Laboratories and equipment builders need to shut an ultra-high-vacuum chamber off from its pump, so that the chamber can be opened to air while the pump keeps running. They need a compressed-air-operated gate valve for DN63 CF pipework. It sits between two existing flanges, in either direction, and must stay shut if the air supply fails. Users equalise the two sides before opening it. They also want to service the moving parts without disturbing the two pipe joints. Some will add position switches later, so room for them is needed, but the switches are not supplied.

The maker is a small vacuum-equipment shop that builds 300 of these a year. It has no moulds or press tools of its own, and each valve is assembled and leak-tested by hand.

| Item | Target or limit |
|---|---|
| Ports | CF63: outside 114 mm, bore 63.5 mm, eight M8 bolts on 92.2 mm entering from the pipe side, copper gaskets |
| Face to face | 61 ± 0.5 mm, set by the pipework |
| Opening | full 63.5 mm bore clear |
| Length, port flange's far edge to actuator end | 350 mm at most |
| Height across the ports, without air tubes | 130 mm at most |
| Mass | 5 kg at most |
| Lowest pressure | 1 × 10⁻⁹ mbar |
| Helium leak, gate and body | under 5 × 10⁻⁹ mbar l/s |
| Pressure when shut, air off | 1 bar from either side |
| Difference when opening | up to 20 mbar |
| Air | dry, 5.5 bar, 4 mm tubes; must still work at 4 bar |
| Stroke time | 0.5 to 2 s |
| Bake-out | body 150 °C |
| Life between services | 50,000 cycles |
| Room for switches | at least 20 mm deep, with a cable exit |

The designer's answer:

**What the gate has to do**

One bar, taken out to a 70 mm circle, just outside the seal's 69 mm centreline, pushes on the gate with π/4 × 70² × 0.1 = 385 N. An elastomer ring of this size needs, I estimate, another 590 N to squeeze it. The worst case is pressure pushing the gate off its seat: 975 N, held with no air. From the other side the 385 N is less than the ring's 590 N, so the mechanism stays loaded.

A poppet in line with the pipe would stand in the bore when open, so the gate must move aside. A plate that slides on its seal would drag the ring over 70 mm of metal at every stroke, shedding particles and wearing it. I therefore split the motion: the gate travels clear of the seat, then moves straight on to it.

**Two motions from one carriage**

The gate hangs from a wheeled strongback on four short links, 8.5 mm between eyes. A sprung bar in the strongback meets the case's end wall and halts the gate opposite the port. The strongback runs on 4.0 mm, and the links rise from 43° to 12° off upright. That lifts the gate 2.1 mm. While travelling, the ring clears the seat by 1.2 mm.

Wedges would do the same, but they would slide under almost 1 kN in vacuum. I stop the links at 12° because upright links give no lift for further carriage movement, so the squeeze could not be adjusted. At 12° the load pushes back with 975 × tan 12° = 207 N before friction, and half a turn of the M4 rod end moves the gate less than 0.1 mm. With friction and the spring I allow 470 N at the carriage.

The 3.55 mm cord lies in a dovetail 2.55 mm deep, with the gate stopping 0.1 mm off the seat. Squeeze is (3.55 − 2.65)/3.55 = 25%, perhaps 22% once the play is taken up.

**Driving 76.6 mm from a short stroke**

The carriage has to travel 76.6 mm. A cylinder pushing it directly would need that stroke too. It would add 60 mm to a 313 mm valve, breaking the 350 mm limit, and it would not lock. Instead a 17 mm piston stroke turns a lever through 73°. The lever is 69 mm long, and its knee pushes a 42 mm lower link. In the last 0.64 mm of stroke the lever turns 3° past the point where it and the link are in line, and the piston lands on the cylinder floor. Seal and spring then press the linkage against that stop, to keep it shut without air. The bellows, then 11 mm shorter than when free, pushes the other way, so its stiffness must be fixed and the remaining hold worked out.

A 40 mm bore gives 1,257 mm² × 0.55 = 690 N. I estimate that seating needs 370 to 430 N at the piston. A 32 mm bore gives only 322 N at 4 bar and would stall; 40 mm gives 503 N.

A sliding shaft seal would carry air into the vacuum at each stroke, so an edge-welded bellows closes the shaft. It works between 19 and 36 mm long. The shaft runs in a bronze bush and the piston in a PTFE ring, so the bellows does no guiding.

**A body thin enough for 61 mm**

Two 17.5 mm port flanges, two 3 mm plates and a 20 mm gap make 61 mm. The bolts lie over the case, where no nut would fit, so the flanges are tapped. Milling the case from solid would mean a slot 20 mm wide and 158 mm deep. I build it from two flat plates on a bent, U-shaped rim. Taken as a fixed strip 84 mm wide, a plate sees 0.1 × 84²/(2 × 3²) = 39 MPa under one bar, against about 205 MPa yield for annealed 304.

The plates are laser-cut, bored, ground and lapped. The port flanges are turned from forged rings, with the knife edge 0.65 mm below the face. The body flange is milled. All are tacked in a jig, then vacuum-brazed with gaps near 0.05 mm. Brazing heats the case evenly, whereas long weld seams would pull the lapped seat out of flat.

**Materials and making**

The case, the bonnet and most of the mechanism are 304 stainless. Stainless on stainless galls in vacuum, so the swing links, bar and axles are aluminium bronze, the pins are hardened 440C, and PEEK buttons guide the carriage along the rim with 0.2 mm of play a side. Lever plates, stem link and swing links are laser-cut and reamed, each of one thickness. Strongback, bonnet and post are milled; the gate is turned and milled. Wheels, axles, shaft, bellows ends and the two halves of the lower link are turned.

The housing, cylinder top and cover are turned and milled from 6061, then anodised black. They hold about 185 cm³ of metal; in stainless they would add about 1 kg and use up the 5 kg allowance.

The bellows is welded from 17-4PH diaphragms, stamped by an outside shop. I buy the 695 bearings, shims, dowels, O-rings, clips, screws, nuts, bush, guide ring, cable bushing and air fittings. Each fitting has a 0.5 mm orifice to slow the stroke.

**Getting it together, and apart again**

1. Braze the case and the bonnet with its post, weld the bellows, then leak-test and clean them.
2. Hang the gate's links on their dowels, greased. Set the lower link to 42 mm between eyes. Build the carriage with its spring, bar, gate, wheels and buttons.
3. Join the lever to the shaft with the stem link and pass the shaft through the bonnet from inside. Pin the lever to the post and the lower link, and add the bellows and its second circlip.
4. Add the housing with two keeper screws, then the piston, jam nut and cylinder top. Check that the knee locks.
5. Slide the works into the case and drive eight M4 screws. Add the cover and fittings, cycle and leak-test.

For service the same eight screws release everything that moves, and the keeper screws hold it together. The ports stay bolted.

**Check against the brief**

- CF63 ports: met to the standard's sizes: 114 mm outside, 63.5 mm bore, eight M8 on 92.2 mm. Bolts must enter less than 17.5 mm, or they press on the case.
- Face to face: 61.0 mm nominal; met if the drawings hold each of the five stacked thicknesses to ±0.1 mm.
- Clear bore: met nominally with the lower link at 42 mm. The bar's tip comes closest, about 0.7 mm outside the bore. Lengthening the link by half a turn leaves only about 0.15 mm, so the squeeze can be raised no further than that. Tolerances from bonnet to bar tip have still to be set against both gaps.
- Length and height: met, 313 and 116 mm.
- Mass: met, 4.1 kg.
- Lowest pressure and leak: to be tested, the leak on every valve. Gas from the grease and FKM rings must be calculated beforehand.
- One bar from either side, air off: strength met by calculation. The bonnet behind the pivot post sees about 99 MPa, half its yield. The gate's thinnest metal, 0.95 mm under its groove, sees about 57 MPa from the ring (2.7 N/mm on a 3.2 mm arm). Tightness is to be tested, once the lock's hold against the bellows is known.
- Air at 5.5 bar through 4 mm tubes: met; the fittings take that tube and are rated at 10 bar.
- Opening at 20 mbar: adds only 8 N to the gate; to be tested with the next item.
- Working at 4 bar: to be tested. I estimate 3.4 bar at worst, with everything greased. Dry links and air seals could need 4.8 bar or more, so whatever is washed must be greased again. This is the design's main weakness, and it puts PFPE grease in the vacuum. Buyers have yet to be asked whether they allow that. If the grease won't last between services, the cylinder bore must grow.
- Stroke time: to be tested, estimated at 0.8 s.
- Bake at 150 °C: to be tested. The actuator and tubes bear only 60 °C and need cooling air meanwhile; how much, so close to the hot bonnet, is not yet worked out.
- 50,000 cycles: to be tested, bellows and gate ring first, after a fatigue sum for the bellows' 17 mm stroke.
- Switch room: met, with a 12.7 mm cable hole. The 28 mm cover leaves 25 mm between the cylinder top's screws and 28 − 3 − 4 = 21 mm over their four heads, where a 26 mm cover would leave only 19 mm.
- Adding switches later: missed. The cylinder top is closed, so a switch under the cover can't tell where the piston is. A magnet on the piston or a sealed pin through the top might show both ends of the 17 mm stroke. Which of them works has still to be worked out, and the model has neither.
- Service with the ports bolted: met.

design.py (build123d, millimetres) builds the pieces and their assembly, and ends with product, the parts list, where each made piece names the folder of its shop programs. Its other words: bodies: what moves as one, the first standing still; joins: how the copies of a body hold; joints: a tree, each at 0 in the pose drawn; stops: copies that meet at the end of a range; loops: pins that close a linkage; couples: gears, screws, belts and cables; followers: pushed along until they touch; springs: their two ends; order: each copy with the way it comes from, and how far; show: about six seconds of the product at work; stands: false if it is held, hung or bolted down; mounted: what a wall, door or bench holds; part_of: the larger machine; yearly: how many are made in a year; spec: the ratings, loads, sizes and flows of such a product; harnesses: wires and cables with their ends, holds and runs, cut to length. Part 1 of 2:

FILE: design.py
"""Pneumatic gate valve, DN63 CF, shut. A piston swings a lever whose knee drives a wheeled carriage; four links lift the gate on to its seat."""
from math import acos, cos, degrees, radians, sin, sqrt, tan

from build123d import *


# x runs from the port's axis toward the actuator, y from the seat to the back, and heights count from the port's axis.
UP, DOWN = (Align.CENTER, Align.CENTER, Align.MIN), (Align.CENTER, Align.CENTER, Align.MAX)
SIDES = (1, -1)
CORNERS = [(a, b) for a in SIDES for b in SIDES]
PITCH = {3: 0.5, 4: 0.7, 5: 0.8, 8: 1.25}
CLEARANCE, COUNTERBORE = {3: 3.4, 4: 4.5}, {3: 6}
EDGE, BREAK, DRILL_POINT, JIG_POINT = 0.5, 0.2, 140, 118
RUN, PRESS, BEARING_FIT, FLOAT = 0.04, 0.026, 0.014, 0.1  # play of a running shaft, grip on bronze and on a bearing, play beside a link

# Port flanges: CF63 (ISO 3669), tapped through
CF_D, CF_T, BORE = 114, 17.5, 63.5
CF_CIRCLE, CF_BOLTS, CF_THREAD, CF_SINK = 92.2, 8, 8, 8.6
CF_WALL_D, KNIFE_D, KNIFE_DEPTH, KNIFE_ANGLE, CF_FLOOR = 82.5, 77.2, 0.65, 20, 1.2
KNIFE_HEEL_D, KNIFE_ROOT_R = 76.8, 0.5  # the root is round
LEAK_DEPTH = 1  # two leak-test vees
PILOT_D, PILOT_DEPTH, STAND_OFF = 80, 0.6, 0.4  # the brazed pilot centres the flange; the gap round it keeps filler from the threads
AXIS_Z = CF_D / 2

# Case: two plates brazed on the edges of a U-shaped rim
WALL, GAP, CASE_W, CASE_END, CASE_R, CASE_EDGE_R = 3, 20, 90, -43, 7, 1
SEAT_Y, END_WALL, INNER_W = -GAP / 2, CASE_END + WALL, CASE_W - 2 * WALL

# Body flange and bonnet
FLANGE_X, PLATE_L, PLATE_W, PLATE_T, PLATE_R = 114, 111, 49, 6.5, 5
BONNET_X, FOOT_X = FLANGE_X + PLATE_T, FLANGE_X + 2 * PLATE_T
SOCKET_DEPTH, BRAZE_GAP = 4, 0.05
CASE_MOUTH = FLANGE_X + SOCKET_DEPTH
MOUTH = (INNER_W + 1, GAP + 1, 2)  # length, width and corner of the carriage's way in
SOCKET = (CASE_W + 2 * BRAZE_GAP, GAP + 2 * WALL + 2 * BRAZE_GAP, CASE_EDGE_R + BRAZE_GAP)
SCREW, SCREW_SINK, ROW_Y, CORNER_Z, MIDDLE_Z, INNER_Z, END_Z = 4, 4.8, 19, 45, 23, 3.4, 50.6
FOOT_SCREWS = [(z, s * ROW_Y) for z in (CORNER_Z, INNER_Z) for s in SIDES]
BONNET_SCREWS = [(-z, s * ROW_Y) for z in (MIDDLE_Z, CORNER_Z) for s in SIDES]
FLANGE_HOLES = sorted({(s * z, y) for z, y in [*FOOT_SCREWS, *BONNET_SCREWS, (END_Z, 0)] for s in SIDES})  # either way round; jacking holes at the ends
NOTCH_W, NOTCH_DEPTH = 8, 0.8  # for prying the bonnet off
STATIC_CORD, STATIC_W, STATIC_DEPTH = 2, 2.7, 1.5  # face seals
BONNET_SEAL = (91, 28, 7)  # length, width and corner of the cord's middle
DRIVE_Z, STEM_HOLE = (CORNER_Z + INNER_Z) / 2, 18
KEEPER, KEEPER_Z, KEEPER_Y, KEEPER_SINK = 3, 11, 20, 4  # two screws keep the housing on the bonnet when the works are out
KEEPER_SCREWS = [(DRIVE_Z + s * KEEPER_Z, s * KEEPER_Y) for s in SIDES]

# Housing, cylinder top and cover; heights from the foot's underside
CYLINDER_D, NECK_D, CONE, BLEND_R, HOUSING_H = 69, 36.5, (28.5, 55), 10, 95
FOOT_L = PLATE_L - 2 * DRIVE_Z
TOP_T, COVER_H = 6, 28  # 21 mm for switches over the top's screw heads
PORTS, PORT_THREAD, PORT_DEPTH, SPOT_D, SPOT_DEPTH = (62, 87.5), 5, 6.5, 12, 0.6
PORT_D = 1.6  # clear of the piston's O-ring at both ends
FITTING_H, FITTING_THREAD_L, FITTING_BORE, HOSE_D = 21.5, 4.5, 2, 4
THROTTLE_D = 0.5  # the fittings' orifices slow a stroke to 0.8 s
VENT_H, VENT_D = 43.5, 2.5
VENT_SPOT_D, VENT_FLOOR_R = 3, 26  # a spot face starts the drill square on the cone
BUSHING_H, BUSHING_HOLE = COVER_H / 2, 12.7
POCKET_D, POCKET_H, LIP_D, GLAND_D, GLAND_W, ROD_CORD = 31.5, 45, 10.3, 13, 2.5, 1.8
BUSH_D, BUSH_L, FLOOR_H, PISTON_BORE, LEAD_IN = 14, 10, 59, 40, 1.2
TOP_CIRCLE, TOP_ANGLE, TOP_DEPTH = 54, 35, 8
TOP_SCREWS = [(a * TOP_CIRCLE / 2 * cos(radians(TOP_ANGLE)), b * TOP_CIRCLE / 2 * sin(radians(TOP_ANGLE))) for a in SIDES for b in SIDES]
SPIGOT_L, NUT_POCKET_D, NUT_POCKET_H = 5.5, 18, 8
COVER_WALL, COVER_TOP, COVER_R, COVER_BOSS = 2.5, 3, 4.5, 10
COVER_SCREW, COVER_SCREW_Y, COVER_DEPTH, COVER_SINK = 3, 14, 6.5, 8
COVER_SCREWS = [(0, s * COVER_SCREW_Y) for s in SIDES]
TOP_X, COVER_X = FOOT_X + HOUSING_H, FOOT_X + HOUSING_H + TOP_T

# Piston: it stops on the cylinder's floor when shut, and on the top's spigot when open
# It is screwed home on the shaft's shoulder, which sets the lock; the jam nut takes thread locker.
# The bore, the shaft's journal and their O-rings are greased with PFPE vacuum grease, as the air carries no oil.
STROKE, PISTON_D, HUB_D, CROWN_D, RIM_H = 17, 39.7, 22, 32, (2.5, 12)
PISTON_X, PISTON_H = FOOT_X + FLOOR_H, HOUSING_H - SPIGOT_L - FLOOR_H - STROKE
AIR_CORD, AIR_GROOVE_D, AIR_GROOVE_W, LAND = 2, 36.7, 2.7, 1.4
WEAR_D, WEAR_W = 37, 2.6
PISTON_GROOVE_H = RIM_H[0] + LAND
WEAR_H = PISTON_GROOVE_H + AIR_GROOVE_W + LAND
PISTON_SOCKET, SPANNER_CIRCLE, SPANNER_D, SPANNER_DEPTH = 6, 24, 3, 3
BOSS_D, BOSS_H = 16, PISTON_H + 2

# Linkage: the lever lies 3 degrees past the straight knee when shut
LINK_T, LINK_W, LEVER_T, PIN_D, HORN_FILLET = 4, 8, 3, 4, 2
LEVER_L, LOWER_L, STEM_L, SHUT_ANGLE, SWING = 69, 42, 16, 16.5, 73
SCALLOP_R, SCALLOP = 40, 2  # room for the open gate's rim
HORN_R = STROKE / 2 / sin(radians(SWING / 2))
LEVER_TURN = 180 + SHUT_ANGLE
HORN = Vector(HORN_R, 0).rotate(Axis.Z, 90 - SWING / 2 - SHUT_ANGLE)
PIVOT = Vector(115, 37)
KNEE = PIVOT + Vector(LEVER_L, 0).rotate(Axis.Z, LEVER_TURN)
HORN_PIN = PIVOT + HORN.rotate(Axis.Z, LEVER_TURN)
STEM_PIN = Vector(HORN_PIN.X + sqrt(STEM_L**2 - (HORN_PIN.Y - DRIVE_Z) ** 2), DRIVE_Z)
CARRIAGE_PIN = Vector(KNEE.X - sqrt(LOWER_L**2 - KNEE.Y**2), 0)
POST_FOOT, POST_FOOT_H = (6, 18, 2), 3  # width, length and corner; its length squares the linkage to the case
POST_SEAT = (POST_FOOT[0] + BRAZE_GAP, POST_FOOT[1] + BRAZE_GAP, POST_FOOT[2])
POST_EYE = BONNET_X - PIVOT.X
PIN_HEAD_D, PIN_HEAD_H, PIN_GRIP, PIN_L, CLIP_D, CLIP_W = 6, 1.2, 10.5, 12.2, 3.2, 0.65

# Lower link and rod end: half a turn moves the gate 0.07 toward its seat; heights from each piece's eye
ROD_THREAD, ROD_THREAD_L, ROD_SHOULDER, ROD_L, EYE_CHAMFER = 4, 11, 4.5, 20.5, 1.8
BARREL_D, BARREL_H, BARREL_DEPTH, BARREL_VENT = 7, (16, 27), 8, 1.5
BARREL_VENT_H = BARREL_H[1] - BARREL_DEPTH - 2 * PITCH[ROD_THREAD]

# Bellows and shaft
BELLOWS_OD, BELLOWS_ID, BELLOWS_L, BELLOWS_FREE = 30, 18, 19, 30
BASE_D, BASE_T, BASE_NIP, BASE_SEAL_D, WELD_LIP, WELD_LAND = 36, 3.5, 0.04, 26, 1, 0.5  # the housing nips the base on to the bonnet
CAP_T, CAP_HUB_D, CAP_HUB = 2.5, 14, 2.5
SHAFT_D, SHAFT_THREAD, SHAFT_PITCH, THREAD_L, SHOULDER_D, DRIVER_SLOT = 10, 8, 1, 14.5, 9.2, 1.5
LEAD_IN_R = 2  # the rod O-rings ride up 17.6 degrees and over this round (ISO 3601-2)
SHAFT_CORD, SHAFT_GROOVE_D, SHAFT_GROOVE_W = 1.5, 7.7, 2.1
CIRCLIP_D, CIRCLIP_W, CIRCLIP_T = 9.6, 1.1, 1
FORK_EYE, FORK_DEPTH, FORK_W = 4.5, 9.5, LINK_T + 2 * FLOAT
BELLOWS_X = FOOT_X + BASE_T + WELD_LIP
CAP_X = BELLOWS_X + BELLOWS_L
SHAFT_X = STEM_PIN.X - FORK_EYE
SHOULDER_H = PISTON_X + PISTON_SOCKET - SHAFT_X
SHAFT_L = SHOULDER_H + THREAD_L
CIRCLIPS_X = (CAP_X - CAP_HUB - CIRCLIP_W, CAP_X + CAP_T)

# Gate and swing links; heights from the gate's face
# The O-ring is squeezed 25% with the pins centred, and 22% once its 590 N have taken up all play.
# The links' eyes, their dowels, the lug and the carriage bar run in PFPE vacuum grease, put on after cleaning; seat and O-ring stay dry.
GATE_D, GATE_T, GATE_H, GATE_GAP, GATE_PIN_H = 77, 3.5, 10.7, 0.1, 7.5
GATE_CORD, GATE_SEAL_D, GATE_GROOVE_W, GATE_GROOVE_DEPTH = 3.55, 69, 3.1, 2.55
DOVETAIL_W, DOVETAIL_ANGLE = 6.35, 55  # a stock quarter-inch cutter
GROOVE_VENT_R, GROOVE_VENT_D, GROOVE_VENT_DEPTH = 31.9, 1, 2.2
SWING_L, SWING_W, SWING_HOLE, SWING_X, SWING_Z, SWING_SHUT, LIFT = 8.5, 7, 4.05, 18, 28, 12, 2.1
SWING_OPEN = degrees(acos(cos(radians(SWING_SHUT)) - LIFT / SWING_L))
OVERRUN = SWING_L * (sin(radians(SWING_OPEN)) - sin(radians(SWING_SHUT)))
RIB_L, RIB_W, RIB_R, RIB_OUT = 44, 8, 1, SWING_Z - FORK_W / 2
LUG_X, LUG_L, LUG_W = -23, 4, 10
DOWEL_D, DOWEL_HOLE, SHORT_DOWEL, LONG_DOWEL, DOWEL_VENT = PIN_D + 0.01, PIN_D - 0.01, 10, 12, 2  # ISO 8734, m6
DOWEL_DEPTH = SHORT_DOWEL - LINK_T + EDGE  # a gate's dowel is shut in between its hole's floor and the strongback's rail
GATE_Y = SEAT_Y + GATE_GAP
GATE_PIN_Y = GATE_Y + GATE_PIN_H
ROOT_X, ROOT_Y = SWING_L * sin(radians(SWING_SHUT)), GATE_PIN_Y + SWING_L * cos(radians(SWING_SHUT))

# Carriage bar: it meets the case's end wall, and its notch halts the gate's lug, flat on flat, while the strongback runs on
BAR_D, BAR_L, BAR_Y, BAR_NOTCH, BAR_NOTCH_W, BAR_VENT = 8, 28, 1.3, 5.8, LUG_L + 2 * FLOAT, 2
SPRING_D, SPRING_WIRE, SPRING_L, SPRING_FREE, SPRING_COILS = 7.5, 1, 15.5, 25, 9  # 19 N with the links folded
SPRING_X = END_WALL + BAR_L

# Strongback and wheels; heights from the strongback's back
BACK_Y, BACK_FRONT, BACK_REAR, BACK_W, BACK_H, BACK_R = 9.5, -35, 29, 71, 13.3, 1
BACK_L, BACK_X = BACK_REAR - BACK_FRONT, (BACK_FRONT + BACK_REAR) / 2
WEB_T, RAIL_IN = BACK_Y - (GATE_Y + GATE_H + LIFT), SWING_Z + FORK_W / 2
SLOT_L, WINDOW_L, WINDOW_W, WINDOW_R, BAY_X = 16, 8, 14, 3.5, 16
CHEEK_Z = SWING_Z - LONG_DOWEL / 2
GUIDES, GUIDE_W = ((BACK_FRONT, -30), (-20, 5.5)), 12
PAD_H, PIN_SINK_D, STUD_HOLE = BACK_Y - FORK_W / 2, 7, PIN_D - RUN - 0.02
CARRIAGE_PIN_Y = PIN_GRIP - FORK_W / 2
WHEEL_D, WHEELS_X, WHEEL_LIP, WHEEL_LIP_D, SHIM_T, SHIM_D = 19.85, (23, -27), 0.9, 11.5, 1, 7
WHEELS = [(x, s) for x in WHEELS_X for s in SIDES]
BEARING_BORE, BEARING_D, BEARING_W = 5, 13, 4  # ball bearing 695
AXLE_D, AXLE_L, AXLE_HEAD, AXLE_BORE = BEARING_BORE - 0.01, 10.2, 0.5, 2.5
WHEEL_Y, WHEEL_Z = (GAP - WHEEL_D) / 2, BACK_W / 2 + SHIM_T

# Guide buttons: one in each axle takes the link's side thrust, so that no metal rubs on the rim
BUTTON_D, BUTTON_STEM_D, BUTTON_STEM_L, RIM_PLAY = 7, AXLE_BORE + 0.05, 4, 0.2
BUTTON_Z = WHEEL_Z + BEARING_W + AXLE_HEAD
BUTTON_T = INNER_W / 2 - RIM_PLAY - BUTTON_Z


def section(points):
    """Half the section of a round piece, from (radius, height) corners."""
    with BuildSketch(Plane.XZ) as half:
        with BuildLine():
            Polyline(points, close=True)
        make_face()
    return half.sketch


def band(inner, outer, start, width):
    """The section of a groove or ring between two diameters."""
    return section([(inner / 2, start), (outer / 2, start), (outer / 2, start + width), (inner / 2, start + width)])


def drilled(d, depth, angle=DRILL_POINT):
    """A blind hole down from the origin, with the drill's point."""
    with BuildPart() as hole:
        revolve(section([(0, 0), (d / 2, 0), (d / 2, -depth), (0, -depth - d / 2 / tan(radians(angle / 2)))]), Axis.Z)
    return hole.part


def tapped(d, depth):
    """A blind thread down from the origin, drilled three pitches deeper."""
    with BuildPart() as hole:
        add(drilled(d - PITCH[d], depth + 3 * PITCH[d]))
        Cylinder(d / 2, depth, align=DOWN)
    return hole.part


def circles(part, d, *heights):
    """The round edges of that diameter at those heights."""
    return [e for e in part.edges().filter_by(GeomType.CIRCLE) if abs(2 * e.radius - d) < 1e-4 and any(abs(e.arc_center.Z - h) < 1e-4 for h in heights)]


def rims(part, *heights):
    """The outer edges of the flat faces at those heights."""
    return [e for f in part.faces().filter_by(Plane.XY) if any(abs(f.center().Z - h) < 1e-4 for h in heights) for e in f.outer_wire().edges()]


# ---- Body

def gasket_recess():
    """The section of the recess that leaves the knife edge standing."""
    tip = CF_T - KNIFE_DEPTH
    root = tip - (CF_WALL_D - KNIFE_D) / 2 * tan(radians(KNIFE_ANGLE))
    with BuildSketch(Plane.XZ) as recess:
        Polygon((0, CF_T), (0, CF_T - CF_FLOOR), (KNIFE_HEEL_D / 2, CF_T - CF_FLOOR), (KNIFE_D / 2, tip),
                (CF_WALL_D / 2, root), (CF_WALL_D / 2, CF_T), align=None)
        fillet(recess.vertices().sort_by(Axis.Y)[0], KNIFE_ROOT_R)
    return recess.sketch


def make_port_flange():
    with BuildPart() as flange:
        revolve(band(BORE, CF_D, STAND_OFF, CF_T - STAND_OFF), Axis.Z)
        chamfer(circles(flange, CF_D, STAND_OFF, CF_T), EDGE)
        revolve(band(BORE, PILOT_D - 2 * BRAZE_GAP, -PILOT_DEPTH, PILOT_DEPTH + STAND_OFF), Axis.Z)
        revolve(gasket_recess(), Axis.Z, mode=Mode.SUBTRACT)
        chamfer(circles(flange, CF_WALL_D, CF_T) + circles(flange, BORE, CF_T - CF_FLOOR), BREAK)
        with Locations(Pos(0, 0, CF_T), Pos(0, 0, STAND_OFF) * Rot(180, 0, 0)), PolarLocations(CF_CIRCLE / 2, CF_BOLTS, 180 / CF_BOLTS):
            CounterSinkHole(CF_THREAD / 2, CF_SINK / 2, counter_sink_angle=90)
        for s in SIDES:
            with Locations(Pos(0, s * (CF_D + CF_WALL_D) / 4, CF_T) * Rot(0, 45, 0)):
                Box(LEAK_DEPTH * sqrt(2), (CF_D - CF_WALL_D) / 2 + 1, LEAK_DEPTH * sqrt(2), mode=Mode.SUBTRACT)
    return flange.part


def case_outline(inset=0):
    with BuildSketch() as outline:
        with Locations((CASE_MOUTH, 0)):
            Rectangle(CASE_MOUTH - CASE_END - inset, CASE_W - 2 * inset, align=(Align.MAX, Align.CENTER))
        fillet(outline.vertices().group_by(Axis.X)[0], CASE_R - inset)
    return outline.sketch


def make_side_plate():
    """Its face at z = 0 lies inside: the seat on the front plate, the wheels' track on the back one."""
    with BuildPart() as plate:
        extrude(case_outline(), WALL)
        fillet(plate.edges().group_by(Axis.Z)[-1].sort_by(Axis.X)[:-1], CASE_EDGE_R)
        with Locations((0, 0, WALL)):
            CounterBoreHole(BORE / 2, PILOT_D / 2, PILOT_DEPTH)
    return plate.part


def make_rim():
    with BuildPart() as rim:
        extrude(case_outline(), GAP)
        extrude(case_outline(WALL), GAP, mode=Mode.SUBTRACT)
    return rim.part


def make_body_flange():
    with BuildPart() as flange:
        with BuildSketch():
            RectangleRounded(PLATE_L, PLATE_W, PLATE_R)
            RectangleRounded(*MOUTH, mode=Mode.SUBTRACT)
        extrude(amount=PLATE_T)
        with BuildSketch():
            RectangleRounded(*SOCKET)
        extrude(amount=SOCKET_DEPTH, mode=Mode.SUBTRACT)
        with Locations(Rot(180, 0, 0)), Locations(FLANGE_HOLES):
            CounterSinkHole(SCREW / 2, SCREW_SINK / 2, counter_sink_angle=90)
    return flange.part


def bonnet_seal_line(grow=0):
    length, width, corner = BONNET_SEAL
    with BuildSketch() as line:
        RectangleRounded(length + 2 * grow, width + 2 * grow, corner + grow)
    return line.sketch


def make_bonnet():
    with BuildPart() as bonnet:
        with BuildSketch():
            RectangleRounded(PLATE_L, PLATE_W, PLATE_R)
        extrude(amount=PLATE_T)
        with BuildSketch():
            add(bonnet_seal_line(STATIC_W / 2))
            add(bonnet_seal_line(-STATIC_W / 2), mode=Mode.SUBTRACT)
        extrude(amount=STATIC_DEPTH, mode=Mode.SUBTRACT)
        with BuildSketch(), GridLocations(PLATE_L, 0, 2, 1):
            Circle(NOTCH_W / 2)
        extrude(amount=NOTCH_DEPTH, mode=Mode.SUBTRACT)
        with Locations(FOOT_SCREWS + BONNET_SCREWS):
            Hole(CLEARANCE[SCREW] / 2)
        with Locations((DRIVE_Z, 0)):
            Hole(STEM_HOLE / 2)
        with Locations(KEEPER_SCREWS), Locations(Rot(180, 0, 0)):
            CounterBoreHole(CLEARANCE[KEEPER] / 2, COUNTERBORE[KEEPER] / 2, KEEPER_SINK)
        with BuildSketch(), Locations((PIVOT.Y, 0)):
            RectangleRounded(*POST_SEAT)
        extrude(amount=POST_FOOT_H, mode=Mode.SUBTRACT)
    return bonnet.part


# ---- Linkage

def make_pivot_post():
    with BuildPart() as post:
        with BuildSketch():
            RectangleRounded(*POST_FOOT)
        extrude(amount=-POST_FOOT_H)
        Box(LINK_W, LINK_T, POST_EYE + LINK_W / 2, align=UP)
        with Locations(Pos(0, 0, POST_EYE) * Rot(90, 0, 0)):
            Hole(PIN_D / 2)
    return post.part


def link(length, width, hole):
    with BuildPart() as bar:
        with BuildSketch():
            SlotCenterPoint((length / 2, 0), (length, 0), width)
        extrude(amount=LINK_T)
        with Locations((0, 0), (length, 0)):
            Hole(hole / 2)
    return bar.part


def make_stem_link():
    return link(STEM_L, LINK_W, PIN_D)


def eye_bar(shoulder, d, length):
    """A round bar with a flatted eye at the origin, turned down to d from the shoulder on."""
    with BuildPart() as bar:
        revolve(band(0, LINK_W, -LINK_W / 2, LINK_W / 2 + shoulder), Axis.Z)
        chamfer(circles(bar, LINK_W, -LINK_W / 2), EYE_CHAMFER)
        Cylinder(d / 2, length, align=UP)
        with Locations([(0, s * LINK_T, shoulder + EDGE) for s in SIDES]):
            Box(LINK_W, LINK_T, length, align=DOWN, mode=Mode.SUBTRACT)
        with Locations(Rot(90, 0, 0)):
            Hole(PIN_D / 2)
    return bar.part


def make_lower_link():
    with BuildPart() as lower:
        add(eye_bar(BARREL_H[0], BARREL_D, BARREL_H[1]))
        with Locations((0, 0, BARREL_H[1])):
            add(tapped(ROD_THREAD, BARREL_DEPTH), mode=Mode.SUBTRACT)
        with Locations(Pos(0, 0, BARREL_VENT_H) * Rot(90, 0, 0)):
            Hole(BARREL_VENT / 2)
    return lower.part


def make_rod_end():
    with BuildPart() as rod:
        add(eye_bar(ROD_SHOULDER, ROD_THREAD, ROD_L))
        chamfer(circles(rod, ROD_THREAD, ROD_L), EDGE)
    return rod.part


def make_swing_link():
    return link(SWING_L, SWING_W, SWING_HOLE)


def make_lever():
    with BuildPart() as lever:
        with BuildSketch() as outline:
            SlotCenterPoint((LEVER_L / 2, 0), (LEVER_L, 0), LINK_W)
            with Locations(HORN):
                Circle(LINK_W / 2)
                Rectangle(LINK_W, HORN.Y, align=(Align.CENTER, Align.MAX))
            fillet([v for v in outline.vertices() if abs(v.Y - LINK_W / 2) < 1e-4 and 1 < v.X < LEVER_L / 2], HORN_FILLET)
            with Locations((PIVOT.Y, SCALLOP - LINK_W / 2 - SCALLOP_R)):
                Circle(SCALLOP_R, mode=Mode.SUBTRACT)
        extrude(amount=LEVER_T)
        with Locations((0, 0), (HORN.X, HORN.Y), (LEVER_L, 0)):
            Hole(PIN_D / 2)
    return lever.part


def make_link_pin():
    with BuildPart() as pin:
        Cylinder(PIN_HEAD_D / 2, PIN_HEAD_H, align=DOWN)
        Cylinder((PIN_D - RUN) / 2, PIN_L, align=UP)
        chamfer(circles(pin, PIN_D - RUN, PIN_L), 0.2)
        revolve(band(CLIP_D, PIN_HEAD_D, PIN_GRIP, CLIP_W), Axis.Z, mode=Mode.SUBTRACT)  # DIN 6799
    return pin.part


# ---- Carriage

def dovetail(radius):
    """The section of the groove that keeps the O-ring when it peels off the seat."""
    lip = (DOVETAIL_W - GATE_GROOVE_W) / 2 * tan(radians(DOVETAIL_ANGLE))
    flank = [(GATE_GROOVE_W / 2 + BREAK, 0), (GATE_GROOVE_W / 2, BREAK), (GATE_GROOVE_W / 2, GATE_GROOVE_DEPTH - lip), (DOVETAIL_W / 2, GATE_GROOVE_DEPTH)]
    return section([(radius + s * r, h) for s in SIDES for r, h in flank[::s]])


def make_gate():
    with BuildPart() as gate:
        Cylinder(GATE_D / 2, GATE_T, align=UP)
        revolve(dovetail(GATE_SEAL_D / 2), Axis.Z, mode=Mode.SUBTRACT)
        extrude(Pos(GATE_SEAL_D / 2, 0) * Rot(0, 0, 90) * dovetail(0), DOVETAIL_W, dir=(1, 0, 0), mode=Mode.SUBTRACT)  # vents the outer flank
        with Locations((-GROOVE_VENT_R, 0)):  # vents the inner flank
            Hole(GROOVE_VENT_D / 2, GROOVE_VENT_DEPTH)
        with BuildSketch(Plane.XY.offset(GATE_T)):
            with GridLocations(0, 2 * RIB_OUT - RIB_W, 1, 2):
                RectangleRounded(RIB_L, RIB_W, RIB_R)
            with Locations((LUG_X, 0)):
                RectangleRounded(LUG_L, LUG_W, RIB_R)
        extrude(amount=GATE_H - GATE_T)
        with Locations([Pos(a * SWING_X, b * RIB_OUT, GATE_PIN_H) * Rot(-90 * b, 0, 0) for a, b in CORNERS]):
            add(drilled(DOWEL_HOLE, DOWEL_DEPTH, JIG_POINT), mode=Mode.SUBTRACT)
            Hole(DOWEL_VENT / 2, RIB_W)
    return gate.part


def make_carriage_bar():
    with BuildPart() as bar:
        Cylinder((BAR_D - RUN) / 2, BAR_L, align=UP)
        chamfer(circles(bar, BAR_D - RUN, 0, BAR_L), 0.3)
        with Locations((0, BAR_D / 2, LUG_X - END_WALL)):
            Box(BAR_D, 2 * BAR_NOTCH, BAR_NOTCH_W, mode=Mode.SUBTRACT)
    return bar.part


def strongback_openings():
    """Two windows and the bay in which the lower link's nut swings; the dowels are driven out into them."""
    with BuildSketch() as openings:
        with Locations([(ROOT_X - SWING_X, s * (CHEEK_Z - WINDOW_W / 2)) for s in SIDES]):
            RectangleRounded(WINDOW_L, WINDOW_W, WINDOW_R)
        with Locations((BACK_REAR, 0)):
            RectangleRounded(2 * (BACK_REAR - BAY_X), 2 * CHEEK_Z, WINDOW_R)
    return openings.sketch


def make_strongback():
    with BuildPart() as back:
        with BuildSketch(), Locations((BACK_X, 0)):
            RectangleRounded(BACK_L, BACK_W, BACK_R)
        extrude(amount=BACK_H)
        with Locations((BACK_X, 0, WEB_T)):
            Box(BACK_L, 2 * RAIL_IN, BACK_H, align=UP, mode=Mode.SUBTRACT)
        with Locations((BAY_X / 2, 0)):  # the rod end's pad
            Box(BAY_X, GUIDE_W, PAD_H, align=UP)
        for start, end in GUIDES:
            with Locations(((start + end) / 2, 0)):
                Box(end - start, GUIDE_W, BACK_H, align=UP)
        with BuildSketch():
            with GridLocations(2 * SWING_X, 2 * SWING_Z, 2, 2):
                SlotOverall(SLOT_L, FORK_W)
            add(strongback_openings())
        extrude(amount=BACK_H, mode=Mode.SUBTRACT)
        with Locations(Pos(CARRIAGE_PIN) * Rot(180, 0, 0)):
            CounterBoreHole(STUD_HOLE / 2, PIN_SINK_D / 2, BACK_Y - CARRIAGE_PIN_Y)
        with Locations([Pos(a * SWING_X + ROOT_X, b * BACK_W / 2, BACK_Y - ROOT_Y) * Rot(90, 0, 0) for a, b in CORNERS]):
            Hole(DOWEL_HOLE / 2, BACK_W / 2 - CHEEK_Z + WINDOW_R)
        with Locations([Pos(x, s * BACK_W / 2, BACK_Y - WHEEL_Y) * Rot(90, 0, 0) for x, s in WHEELS]):
            Hole((AXLE_D - PRESS) / 2, AXLE_L)
        with Locations(Pos(SPRING_X + SPRING_L, 0, BACK_Y - BAR_Y) * Rot(0, 90, 0)):
            Cylinder(BAR_D / 2, BACK_L, align=DOWN, mode=Mode.SUBTRACT)
        with Locations((SPRING_X + SPRING_L / 2, 0)):
            Hole(BAR_VENT / 2, BACK_Y - BAR_Y)
    return back.part


def make_wheel():
    with BuildPart() as wheel:
        Cylinder(WHEEL_D / 2, BEARING_W + WHEEL_LIP, align=UP)
        chamfer(circles(wheel, WHEEL_D, 0, BEARING_W + WHEEL_LIP), BREAK)
        Hole(WHEEL_LIP_D / 2)
        Hole((BEARING_D - BEARING_FIT) / 2, BEARING_W)  # lip and rim keep the wheel on while a bake eases this fit
    return wheel.part


def make_axle():
    with BuildPart() as axle:
        Cylinder(SHIM_D / 2, AXLE_HEAD, align=DOWN)
        Cylinder(AXLE_D / 2, AXLE_L, align=UP)
        chamfer(circles(axle, AXLE_D, AXLE_L), BREAK)
        Hole(AXLE_BORE / 2)
    return axle.part


def make_guide_button():
    with BuildPart() as button:
        Cylinder(BUTTON_D / 2, BUTTON_T, align=DOWN)
        Cylinder(BUTTON_STEM_D / 2, BUTTON_STEM_L, align=UP)
        chamfer(circles(button, BUTTON_D, -BUTTON_T) + circles(button, BUTTON_STEM_D, BUTTON_STEM_L), BREAK)
    return button.part


def sleeve(inner, outer, length):
    with BuildPart() as tube:
        Cylinder(outer / 2, length, align=UP)
        Hole(inner / 2)
    return tube.part


def make_gate_spring():
    return sleeve(SPRING_D - 2 * SPRING_WIRE, SPRING_D, SPRING_L)  # the coil's envelope


# ---- Bellows and actuator

def make_bellows():
    return sleeve(BELLOWS_ID, BELLOWS_OD, BELLOWS_L)  # the diaphragms' envelope


def make_bellows_base():
    with BuildPart() as base:
        Cylinder((BASE_D - FLOAT) / 2, BASE_T, align=UP)
        revolve(band(BELLOWS_OD - 2 * WELD_LAND, BELLOWS_OD, BASE_T, WELD_LIP), Axis.Z)
        Hole(BELLOWS_ID / 2)
        revolve(band(BASE_SEAL_D - STATIC_W, BASE_SEAL_D + STATIC_W, 0, STATIC_DEPTH), Axis.Z, mode=Mode.SUBTRACT)
    return base.part


def make_bellows_cap():
    with BuildPart() as cap:
        Cylinder(BELLOWS_OD / 2, CAP_T, align=UP)
        Hole(BELLOWS_OD / 2 - WELD_LAND, WELD_LIP)
        revolve(band(0, CAP_HUB_D, -CAP_HUB, CAP_HUB + WELD_LIP), Axis.Z)
        Hole(SHAFT_D / 2)
        chamfer(circles(cap, SHAFT_D, -CAP_HUB), EDGE)
    return cap.part


def shaft_outline():
    """Half the section of the ground length, with its lead-in."""
    r = (SHAFT_D - RUN) / 2
    with BuildSketch(Plane.XZ) as half:
        Polygon((0, 0), (r, 0), (r, SHOULDER_H - LEAD_IN), (SHOULDER_D / 2, SHOULDER_H), (0, SHOULDER_H), align=None)
        fillet(half.vertices().group_by(Axis.Y)[1], LEAD_IN_R)
    return half.sketch


def make_shaft():
    with BuildPart() as shaft:
        revolve(shaft_outline(), Axis.Z)
        Cylinder(SHAFT_THREAD / 2, SHAFT_L, align=UP)
        chamfer(circles(shaft, SHAFT_D - RUN, 0) + circles(shaft, SHAFT_THREAD, SHAFT_L), EDGE)
        revolve(band(SHAFT_THREAD - 1.5 * SHAFT_PITCH, SHAFT_D, SHOULDER_H, 2 * SHAFT_PITCH), Axis.Z, mode=Mode.SUBTRACT)
        for x in CIRCLIPS_X:  # DIN 471
            revolve(band(CIRCLIP_D, SHAFT_D, x - SHAFT_X, CIRCLIP_W), Axis.Z, mode=Mode.SUBTRACT)
        revolve(band(SHAFT_GROOVE_D, SHAFT_D, CAP_X - SHAFT_X - SHAFT_GROOVE_W / 2, SHAFT_GROOVE_W), Axis.Z, mode=Mode.SUBTRACT)
        Box(SHAFT_D, FORK_W, FORK_DEPTH, align=UP, mode=Mode.SUBTRACT)
        with Locations(Pos(0, 0, FORK_EYE) * Rot(90, 0, 0)):
            Hole(PIN_D / 2)
        with Locations((0, 0, SHAFT_L)):  # a screwdriver holds the shaft while piston and nut go on
            Box(SHAFT_D, DRIVER_SLOT, DRIVER_SLOT, align=DOWN, mode=Mode.SUBTRACT)
    return shaft.part


def make_piston():
    with BuildPart() as piston:
        revolve(section([(0, 0), (HUB_D / 2, 0), (HUB_D / 2, RIM_H[0]), (PISTON_D / 2, RIM_H[0]), (PISTON_D / 2, RIM_H[1]), (CROWN_D / 2, RIM_H[1]), (CROWN_D / 2, PISTON_H), (0, PISTON_H)]), Axis.Z)
        Cylinder(BOSS_D / 2, BOSS_H, align=UP)
        revolve(band(AIR_GROOVE_D, PISTON_BORE, PISTON_GROOVE_H, AIR_GROOVE_W), Axis.Z, mode=Mode.SUBTRACT)
        revolve(band(WEAR_D, PISTON_BORE, WEAR_H, WEAR_W), Axis.Z, mode=Mode.SUBTRACT)
        Hole(SHAFT_THREAD / 2)
        Hole(SHAFT_D / 2, PISTON_SOCKET)
        chamfer(circles(piston, SHAFT_D, 0), EDGE)
        revolve(band(0, GLAND_D, LAND, GLAND_W), Axis.Z, mode=Mode.SUBTRACT)  # this gland leaves the shaft plain where the housing's O-ring passes
        with Locations([(s * SPANNER_CIRCLE / 2, 0, PISTON_H) for s in SIDES]):
            add(drilled(SPANNER_D, SPANNER_DEPTH), mode=Mode.SUBTRACT)
    return piston.part


def housing_outline():
    """Half the section of neck, cone and barrel."""
    with BuildSketch(Plane.XZ) as half:
        Polygon((0, PLATE_T), (NECK_D / 2, PLATE_T), (NECK_D / 2, CONE[0]), (CYLINDER_D / 2, CONE[1]), (CYLINDER_D / 2, HOUSING_H), (0, HOUSING_H), align=None)
        fillet([v for v in half.vertices() if v.Y in CONE], BLEND_R)
    return half.sketch


def barrel_section():
    """The round with two flats that housing, cylinder top and cover share."""
    with BuildSketch() as barrel:
        Circle(CYLINDER_D / 2)
        Rectangle(2 * CYLINDER_D, PLATE_W, mode=Mode.INTERSECT)
    return barrel.sketch


def make_housing():
    with BuildPart() as housing:
        revolve(housing_outline(), Axis.Z)
        Box(2 * CYLINDER_D, PLATE_W, 4 * HOUSING_H, mode=Mode.INTERSECT)
        with BuildSketch():
            RectangleRounded(FOOT_L, PLATE_W, PLATE_R)
            with Locations([(z - DRIVE_Z, y) for z, y in FOOT_SCREWS]):
                Circle(CLEARANCE[SCREW] / 2, mode=Mode.SUBTRACT)
            with Locations([(z - DRIVE_Z, y) for z, y in KEEPER_SCREWS]):
                Circle(KEEPER / 2, mode=Mode.SUBTRACT)
        extrude(amount=PLATE_T)
        chamfer(rims(housing, 0, PLATE_T, HOUSING_H), BREAK)
        Hole(BASE_D / 2, BASE_T - BASE_NIP)
        Hole(POCKET_D / 2, POCKET_H)
        Hole(LIP_D / 2)
        with Locations((0, 0, HOUSING_H)):
            Hole(PISTON_BORE / 2, HOUSING_H - FLOOR_H)
            Hole(BUSH_D / 2, HOUSING_H - FLOOR_H + BUSH_L)
            Hole(GLAND_D / 2, HOUSING_H - FLOOR_H + BUSH_L + GLAND_W)
            Cone(PISTON_BORE / 2, PISTON_BORE / 2 + EDGE, LEAD_IN, align=DOWN, mode=Mode.SUBTRACT)
            with Locations(TOP_SCREWS):
                add(tapped(SCREW, TOP_DEPTH), mode=Mode.SUBTRACT)
        with Locations([Pos(SPOT_DEPTH - CYLINDER_D / 2, 0, h) * Rot(0, -90, 0) for h in PORTS]):  # M5 air ports
            Cylinder(SPOT_D / 2, 2 * SPOT_DEPTH, align=UP, mode=Mode.SUBTRACT)
            add(tapped(PORT_THREAD, PORT_DEPTH), mode=Mode.SUBTRACT)
            Hole(PORT_D / 2, CYLINDER_D / 2)
        with Locations(Pos(-VENT_FLOOR_R, 0, VENT_H) * Rot(0, -90, 0)):  # the room round the bellows breathes
            Cylinder(VENT_SPOT_D / 2, CYLINDER_D, align=UP, mode=Mode.SUBTRACT)
            Hole(VENT_D / 2, VENT_FLOOR_R)
    return housing.part


def make_cylinder_top():
    with BuildPart() as top:
        extrude(barrel_section(), TOP_T)
        chamfer(rims(top, TOP_T), EDGE)
        chamfer(rims(top, 0), BREAK)
        Cylinder((PISTON_BORE - FLOAT) / 2, SPIGOT_L, align=DOWN)
        revolve(band(AIR_GROOVE_D, PISTON_BORE, LAND - SPIGOT_L, AIR_GROOVE_W), Axis.Z, mode=Mode.SUBTRACT)
        with Locations((0, 0, -SPIGOT_L)):
            Hole(NUT_POCKET_D / 2, NUT_POCKET_H)
        with Locations(TOP_SCREWS):
            Hole(CLEARANCE[SCREW] / 2)
        with Locations((0, 0, TOP_T)), Locations(COVER_SCREWS):
            add(tapped(COVER_SCREW, COVER_DEPTH), mode=Mode.SUBTRACT)
    return top.part


def cover_room():
    with BuildSketch() as room:
        Circle(CYLINDER_D / 2 - COVER_WALL)
        Rectangle(CYLINDER_D, PLATE_W - 2 * COVER_WALL, mode=Mode.INTERSECT)
        for s in SIDES:
            SlotCenterPoint((0, s * PLATE_W / 2), (0, s * COVER_SCREW_Y), COVER_BOSS, mode=Mode.SUBTRACT)
        rows = room.vertices().group_by(Axis.Y)
        fillet(rows[0] + rows[-1], COVER_R)
    return room.sketch


def make_cover():
    with BuildPart() as cover:
        extrude(barrel_section(), COVER_H)
        chamfer(rims(cover, 0, COVER_H), EDGE)
        extrude(cover_room(), COVER_H - COVER_TOP, mode=Mode.SUBTRACT)
        with Locations((0, 0, COVER_H)), Locations(COVER_SCREWS):
            CounterBoreHole(CLEARANCE[COVER_SCREW] / 2, COUNTERBORE[COVER_SCREW] / 2, COVER_SINK)
        chamfer(circles(cover, COUNTERBORE[COVER_SCREW], COVER_H), BREAK)
        with Locations(Pos(0, 0, BUSHING_H) * Rot(0, -90, 0)):
            Cylinder(BUSHING_HOLE / 2, CYLINDER_D, align=UP, mode=Mode.SUBTRACT)
    return cover.part


# ---- Bought parts

def make_screw(d, length):
    head, key = {3: (5.5, 2.5), 4: (7, 3)}[d]  # ISO 4762
    with BuildPart() as screw:
        Cylinder(head / 2, d, align=UP)
        Cylinder(d / 2, length, align=DOWN)
        chamfer(circles(screw, head, d) + circles(screw, d, -length), d / 10)
        with BuildSketch(Plane.XY.offset(d)):
            RegularPolygon(key / 2, 6, major_radius=False)
        extrude(amount=-0.55 * d, mode=Mode.SUBTRACT)
    return screw.part


def make_thin_nut(d):
    flats, height = {4: (7, 2.2), 8: (13, 4)}[d]  # ISO 4035
    with BuildPart() as nut:
        with BuildSketch():
            RegularPolygon(flats / 2, 6, major_radius=False)
        extrude(amount=height)
        Hole(d / 2)
    return nut.part


def make_o_ring(bore, cord):
    with BuildPart() as ring:
        Torus((bore + cord) / 2, cord / 2)
    return ring.part


def make_bonnet_seal():
    path = bonnet_seal_line().wire()
    with BuildPart() as seal:
        with BuildSketch(Plane(path @ 0, z_dir=path % 0)):
            Circle(STATIC_CORD / 2)
        sweep(path=path)
    return seal.part


def make_wear_ring():
    with BuildPart() as ring:
        revolve(band(WEAR_D, PISTON_BORE - RUN, 0, WEAR_W - FLOAT), Axis.Z, 355)
    return ring.part


def make_dowel(length):
    with BuildPart() as dowel:
        Cylinder(DOWEL_D / 2, length, align=UP)
        chamfer(circles(dowel, DOWEL_D, 0, length), 0.3)
    return dowel.part


def make_e_clip():
    with BuildPart() as clip:
        add(sleeve(CLIP_D, 7, 0.6))
        with BuildSketch():
            Polygon((-1.3, 0), (-1.6, -4), (1.6, -4), (1.3, 0), align=None)
        extrude(amount=1, mode=Mode.SUBTRACT)
    return clip.part


def make_circlip():
    with BuildPart() as clip:
        with BuildSketch():
            with Locations((0, 0.4)):
                Circle(6.2)
            with Locations((0, -5.7)), GridLocations(5.4, 0, 2, 1):
                Circle(1.7)
                Circle(0.75, mode=Mode.SUBTRACT)
            Circle(CIRCLIP_D / 2, mode=Mode.SUBTRACT)
            Rectangle(2.4, SHAFT_D, align=(Align.CENTER, Align.MAX), mode=Mode.SUBTRACT)
        extrude(amount=CIRCLIP_T)
    return clip.part


def make_air_fitting():
    with BuildPart() as fitting:
        for start, height in ((2, 5.5), (9, 10)):  # body and cap nut
            with BuildSketch(Plane.XY.offset(start)):
                RegularPolygon(5, 6, major_radius=False)
            extrude(amount=height)
        revolve(section([(0, 2), (5, 2), (6, 2.6), (6, 6.9), (5, 7.5), (5, 9), (6, 9.6), (6, 18.2), (4.8, 19), (0, 19)]), Axis.Z, mode=Mode.INTERSECT)
        Cylinder(5.75, 1.5, align=UP)  # sealing washer
        Cylinder(4.2, FITTING_H, align=UP)
        Cylinder(PORT_THREAD / 2, FITTING_THREAD_L, align=DOWN)
        Hole(THROTTLE_D / 2)
        with Locations((0, 0, FITTING_H)):
            Hole(FITTING_BORE / 2, FITTING_H + FITTING_THREAD_L - 1)
            Hole(HOSE_D / 2 + FLOAT, 8)
    return fitting.part


def make_cord_bushing():
    r = BUSHING_HOLE / 2 - 0.05
    with BuildPart() as bushing:
        revolve(section([(5.3, 6), (6.5, 6), (7, 2.8), (7.7, 2.8), (9.3, 0.8), (9.3, 0), (r, 0), (r, -3.3), (r + 0.5, -3.3), (r - 0.3, -6.5), (5.3, -6.5), (5.3, 2), (2.5, 2), (2.5, 3), (5.3, 3)]), Axis.Z)
        for turn in (0, 90):  # slits between the snap fingers
            Box(20, 2, 10, rotation=(0, 0, turn), align=DOWN, mode=Mode.SUBTRACT)
    return bushing.part


# ---- Places

def place(x, y, z, x_dir, z_dir):
    return Location(Plane((x, y, AXIS_Z + z), x_dir=x_dir, z_dir=z_dir))


def along(x, z=DRIVE_Z, y=0):
    """The piece's z points toward the actuator, its x up."""
    return place(x, y, z, (0, 0, 1), (1, 0, 0))


def facing(way, y, at=Vector(), toward=None):
    """The piece's z points along way * y, its x toward a second point of the linkage's plane."""
    heading = toward - at if toward else Vector(1, 0)
    return place(at.X, y, at.Y, (heading.X, 0, heading.Y), (0, way, 0))


def on_link(way, distance):
    """So far along the lower link from the carriage's pin; the piece's z points way * toward the knee."""
    heading = (KNEE - CARRIAGE_PIN).normalized()
    at = CARRIAGE_PIN + heading * distance
    return place(at.X, 0, at.Y, (-heading.Y, 0, heading.X), (way * heading.X, 0, way * heading.Y))


def upright(way, x, y, z):
    """The piece's z points along way * z."""
    return place(x, y, z, (1, 0, 0), (0, 0, way))


def point(at, y=0):
    return [at.X, y, AXIS_Z + at.Y]


def copies(name, *numbers):
    return [f"{name}-{n}" for n in numbers]

SWING_WAY = (-ROOT_X, GATE_PIN_Y - ROOT_Y, 0)
PINS = [(PIVOT, PIN_GRIP / 2), (HORN_PIN, PIN_GRIP / 2), (KNEE, PIN_GRIP / 2), (STEM_PIN, PIN_GRIP / 2), (CARRIAGE_PIN, CARRIAGE_PIN_Y)]
PORT_Z = DRIVE_Z - CYLINDER_D / 2 + SPOT_DEPTH

if __name__ == "__main__":
    port_flange, side_plate, lever, link_pin, swing_link = make_port_flange(), make_side_plate(), make_lever(), make_link_pin(), make_swing_link()
    wheel, axle, button, shim = make_wheel(), make_axle(), make_guide_button(), sleeve(BEARING_BORE + FLOAT, SHIM_D, SHIM_T)
    inner_ring, outer_ring = sleeve(BEARING_BORE, 7.6, BEARING_W), sleeve(7.8, BEARING_D, BEARING_W)
    short_dowel, long_dowel, e_clip, circlip, fitting = make_dowel(SHORT_DOWEL), make_dowel(LONG_DOWEL), make_e_clip(), make_circlip(), make_air_fitting()
    short_screw, long_screw, cover_screw, keeper = make_screw(SCREW, 12), make_screw(SCREW, 18), make_screw(COVER_SCREW, 25), make_screw(KEEPER, 8)
    air_ring, rod_ring = make_o_ring(36.5, AIR_CORD), make_o_ring(9.7, ROD_CORD)
    assembly = Compound(children=[
        facing(-1, GAP / 2) * make_rim(),  # Rim-1
        *[facing(-s, s * SEAT_Y) * side_plate for s in SIDES],  # Side plate
        *[facing(-s, s * (SEAT_Y - WALL)) * port_flange for s in SIDES],  # Port flange
        along(FLANGE_X, 0) * make_body_flange(),  # Body flange-1
        along(BONNET_X, 0) * make_bonnet(),  # Bonnet-1
        along(BONNET_X + STATIC_DEPTH / 2, 0) * make_bonnet_seal(),  # Bonnet O-ring-1
        place(BONNET_X, 0, PIVOT.Y, (0, 0, 1), (-1, 0, 0)) * make_pivot_post(),  # Pivot post-1
        *[along(FOOT_X, z, y) * short_screw for z, y in BONNET_SCREWS],  # Bonnet screw
        *[facing(-1, y, PIVOT, KNEE) * lever for y in (FORK_W / 2 + LEVER_T, -FORK_W / 2)],  # Lever
        facing(-1, LINK_T / 2, HORN_PIN, STEM_PIN) * make_stem_link(),  # Stem link-1
        on_link(-1, LOWER_L) * make_lower_link(),  # Lower link-1
        on_link(1, 0) * make_rod_end(),  # Rod end-1
        on_link(-1, LOWER_L - BARREL_H[1]) * make_thin_nut(ROD_THREAD),  # Link nut-1
        *[facing(-1, y, at) * link_pin for at, y in PINS],  # Link pin
        *[facing(-1, y - PIN_GRIP, at) * e_clip for at, y in PINS],  # E-clip
        facing(-1, BACK_Y) * make_strongback(),  # Strongback-1
        *[upright(s, x, WHEEL_Y, s * WHEEL_Z) * wheel for x, s in WHEELS],  # Wheel
        *[upright(s, x, WHEEL_Y, s * WHEEL_Z) * outer_ring for x, s in WHEELS],  # Bearing outer ring
        *[upright(s, x, WHEEL_Y, s * WHEEL_Z) * inner_ring for x, s in WHEELS],  # Bearing inner ring
        *[upright(s, x, WHEEL_Y, s * BACK_W / 2) * shim for x, s in WHEELS],  # Shim
        *[upright(-s, x, WHEEL_Y, s * (WHEEL_Z + BEARING_W)) * axle for x, s in WHEELS],  # Axle
        *[upright(-s, x, WHEEL_Y, s * BUTTON_Z) * button for x, s in WHEELS],  # Guide button
        *[upright(b, a * SWING_X + ROOT_X, ROOT_Y, b * CHEEK_Z) * long_dowel for a, b in CORNERS],  # Long dowel
        *[place(a * SWING_X + ROOT_X, ROOT_Y, b * SWING_Z - LINK_T / 2, SWING_WAY, (0, 0, 1)) * swing_link for a, b in CORNERS],  # Swing link
        *[upright(-b, a * SWING_X, GATE_PIN_Y, b * (SWING_Z + LINK_T / 2)) * short_dowel for a, b in CORNERS],  # Short dowel
        facing(1, GATE_Y) * make_gate(),  # Gate-1
        facing(1, (SEAT_Y + GATE_Y + GATE_GROOVE_DEPTH) / 2) * make_o_ring(GATE_SEAL_D - GATE_CORD, GATE_CORD),  # Gate O-ring-1
        along(END_WALL, 0, BAR_Y) * make_carriage_bar(),  # Carriage bar-1
        along(SPRING_X, 0, BAR_Y) * make_gate_spring(),  # Gate spring-1
        along(FOOT_X) * make_bellows_base(),  # Bellows base-1
        along(FOOT_X + STATIC_DEPTH / 2) * make_o_ring(BASE_SEAL_D - STATIC_CORD, STATIC_CORD),  # Base O-ring-1
        along(BELLOWS_X) * make_bellows(),  # Bellows-1
        along(CAP_X) * make_bellows_cap(),  # Bellows cap-1
        along(SHAFT_X) * make_shaft(),  # Shaft-1
        *[along(x + (CIRCLIP_W - CIRCLIP_T) / 2) * circlip for x in CIRCLIPS_X],  # Circlip
        along(CAP_X) * make_o_ring(7.5, SHAFT_CORD),  # Shaft O-ring-1
        along(FOOT_X) * make_housing(),  # Housing-1
        *[along(FOOT_X + PLATE_T, z, y) * long_screw for z, y in FOOT_SCREWS],  # Housing screw
        *[place(BONNET_X + KEEPER_SINK, -y, z, (0, 0, 1), (-1, 0, 0)) * keeper for z, y in KEEPER_SCREWS],  # Keeper screw
        along(PISTON_X - BUSH_L - GLAND_W / 2) * rod_ring,  # Rod O-ring-1
        along(PISTON_X - BUSH_L) * sleeve(SHAFT_D, BUSH_D + PRESS, BUSH_L),  # Bush-1
        along(PISTON_X) * make_piston(),  # Piston-1
        along(PISTON_X + LAND + GLAND_W / 2) * rod_ring,  # Rod O-ring-2
        along(PISTON_X + PISTON_GROOVE_H + AIR_GROOVE_W / 2) * air_ring,  # Cylinder O-ring-1
        along(PISTON_X + WEAR_H + FLOAT / 2) * make_wear_ring(),  # Wear ring-1
        along(PISTON_X + BOSS_H) * make_thin_nut(SHAFT_THREAD),  # Jam nut-1
        along(TOP_X) * make_cylinder_top(),  # Cylinder top-1
        along(TOP_X - SPIGOT_L + LAND + AIR_GROOVE_W / 2) * air_ring,  # Cylinder O-ring-2
        *[along(COVER_X, DRIVE_Z + z, y) * short_screw for z, y in TOP_SCREWS],  # Top screw
        along(COVER_X) * make_cover(),  # Cover-1
        *[along(COVER_X + COVER_H - COVER_SINK, DRIVE_Z + z, y) * cover_screw for z, y in COVER_SCREWS],  # Cover screw
        upright(-1, COVER_X + BUSHING_H, 0, DRIVE_Z - CYLINDER_D / 2) * make_cord_bushing(),  # Cord bushing-1
        *[upright(-1, FOOT_X + h, 0, PORT_Z) * fitting for h in PORTS],  # Air fitting
    ])


def made(folder, material="stainless steel 304", finish="stainless steel", **more):
    return {"folder": folder, "material": material, "finish": finish, **more}


def bought(name, material="stainless steel 304", finish="stainless steel", **more):
    return {"bought": name, "material": material, "finish": finish, **more}


def thread(male, d, pitch, start, end):
    return [{"male": male, "d": d, "pitch": pitch, "from": [0, 0, start], "to": [0, 0, end]}]


def hinge(name, on, moves, at, axis, **more):
    return {"name": name, "type": "hinge", "on": on, "moves": moves, "at": at, "axis": axis, **more}


def put(names, way=None, travel=30, **more):
    return {"put": names if isinstance(names, list) else [names], **({"from": way, "travel": travel} if way else {}), **more}


def hose(name, n, length, way, end, heading):
    """A black air tube from fitting n, open at the end that goes to the solenoid valve."""
    return {"name": name,
            "ends": {"port": {"on": f"Air fitting-{n}", "by": "fitting", "at": MOUTHS[n - 1], "out": NZ},
                     "supply": {"by": "open", "at": end, "out": [-v for v in heading]}},
            "runs": [["port", length, *way, "supply"]],
            "cables": [{"kind": "PU hose 4x2.5 black", "d": HOSE_D, "from": "port", "to": "supply"}]}


X, Y, Z, NX, NY, NZ = [1, 0, 0], [0, 1, 0], [0, 0, 1], [-1, 0, 0], [0, -1, 0], [0, 0, -1]
FOUR = (1, 2, 3, 4)
FACE_Y, AIR_BAR = GAP / 2 + WALL + CF_T, 5.5
BLACK = ("aluminium 6061-T6", "black anodised aluminium")
FKM = ("rubber FKM", "black rubber")
HARD = "stainless steel 440C"
GREASE = "PFPE vacuum grease"
BEARING = f"BEARING 695 C4, stainless, with {GREASE}"
BRONZE = ("bronze CuAl10", "bronze")
FOLD = SWING_OPEN - SWING_SHUT
LINK_WAY = [(KNEE.X - CARRIAGE_PIN.X) / LOWER_L, 0, KNEE.Y / LOWER_L]
MOUTHS = [[FOOT_X + h, 0, AXIS_Z + PORT_Z - FITTING_H] for h in PORTS]

product = {
    "name": "Pneumatic gate valve DN63 CF",
    "yearly": 300,
    "pieces": {
        "Rim": made("rim"), "Side plate": made("side_plate"), "Port flange": made("port_flange"), "Body flange": made("body_flange"),
        "Bonnet": made("bonnet"), "Pivot post": made("pivot_post"), "Lever": made("lever"), "Stem link": made("stem_link"),
        "Lower link": made("lower_link", threads=thread(False, ROD_THREAD, PITCH[ROD_THREAD], BARREL_H[1], BARREL_H[1] - BARREL_DEPTH)),
        "Rod end": made("rod_end", threads=thread(True, ROD_THREAD, PITCH[ROD_THREAD], ROD_L, ROD_L - ROD_THREAD_L)),
        "Guide button": made("guide_button", "PEEK", "beige plastic"), "Link pin": made("link_pin", HARD), "Strongback": made("strongback"), "Wheel": made("wheel"),
        "Axle": made("axle", *BRONZE), "Swing link": made("swing_link", *BRONZE), "Gate": made("gate"), "Carriage bar": made("carriage_bar", *BRONZE),
        "Gate spring": made("gate_spring", "stainless spring steel 301"), "Bellows base": made("bellows_base"), "Bellows cap": made("bellows_cap"),
        "Bellows": made("bellows", "stainless steel 17-4PH"),
        "Shaft": made("shaft", threads=thread(True, SHAFT_THREAD, SHAFT_PITCH, SHAFT_L, SHAFT_L - THREAD_L)),
        "Piston": made("piston", "aluminium 6061-T6", "aluminium", threads=thread(False, SHAFT_THREAD, SHAFT_PITCH, PISTON_SOCKET, BOSS_H)),
        "Housing": made("housing", *BLACK), "Cylinder top": made("cylinder_top", *BLACK), "Cover": made("cover", *BLACK),
        "Bonnet screw": bought("ISO4762 M4x12"), "Housing screw": bought("ISO4762 M4x18"), "Top screw": bought("ISO4762 M4x12"),
        "Cover screw": bought("ISO4762 M3x25"), "Keeper screw": bought("ISO4762 M3x8"),
        "Jam nut": bought("ISO4035 M8x1"), "Link nut": bought("ISO4035 M4"), "E-clip": bought("DIN6799 3.2", "stainless spring steel 301"),
        "Circlip": bought("shaft circlip DIN 471 10 x 1, groove 9.6 x 1.1", "stainless spring steel 301", grams=0.4, flexible=True),
        "Short dowel": bought("hardened dowel pin 4 m6 x 10, stainless, ISO 8734", HARD),
        "Long dowel": bought("hardened dowel pin 4 m6 x 12, stainless, ISO 8734", HARD),
        "Bearing inner ring": bought(BEARING, HARD), "Bearing outer ring": bought(BEARING, HARD),
        "Shim": bought("shim washer 5 x 7 x 1"),
        "Bush": bought("sintered bronze bush 10 x 14 x 10", "sintered bronze", "bronze"),
        "Wear ring": bought("piston guide ring 40 x 37 x 2.5", "PTFE", "brown plastic", flexible=True),
        "Gate O-ring": bought("O-ring 65 x 3.55, 70 Shore A", *FKM),  # ISO 3601, stretched 0.7%
        "Bonnet O-ring": bought("O-ring 68 x 2", *FKM), "Base O-ring": bought("ORING 24x2", *FKM),
        "Shaft O-ring": bought("ORING 7.5x1.5", *FKM), "Rod O-ring": bought("ORING 9.7x1.8", *FKM), "Cylinder O-ring": bought("ORING 36.5x2", *FKM),
        "Cord bushing": bought("snap-in cord bushing, hole 12.7", "PA6", "grey plastic"),
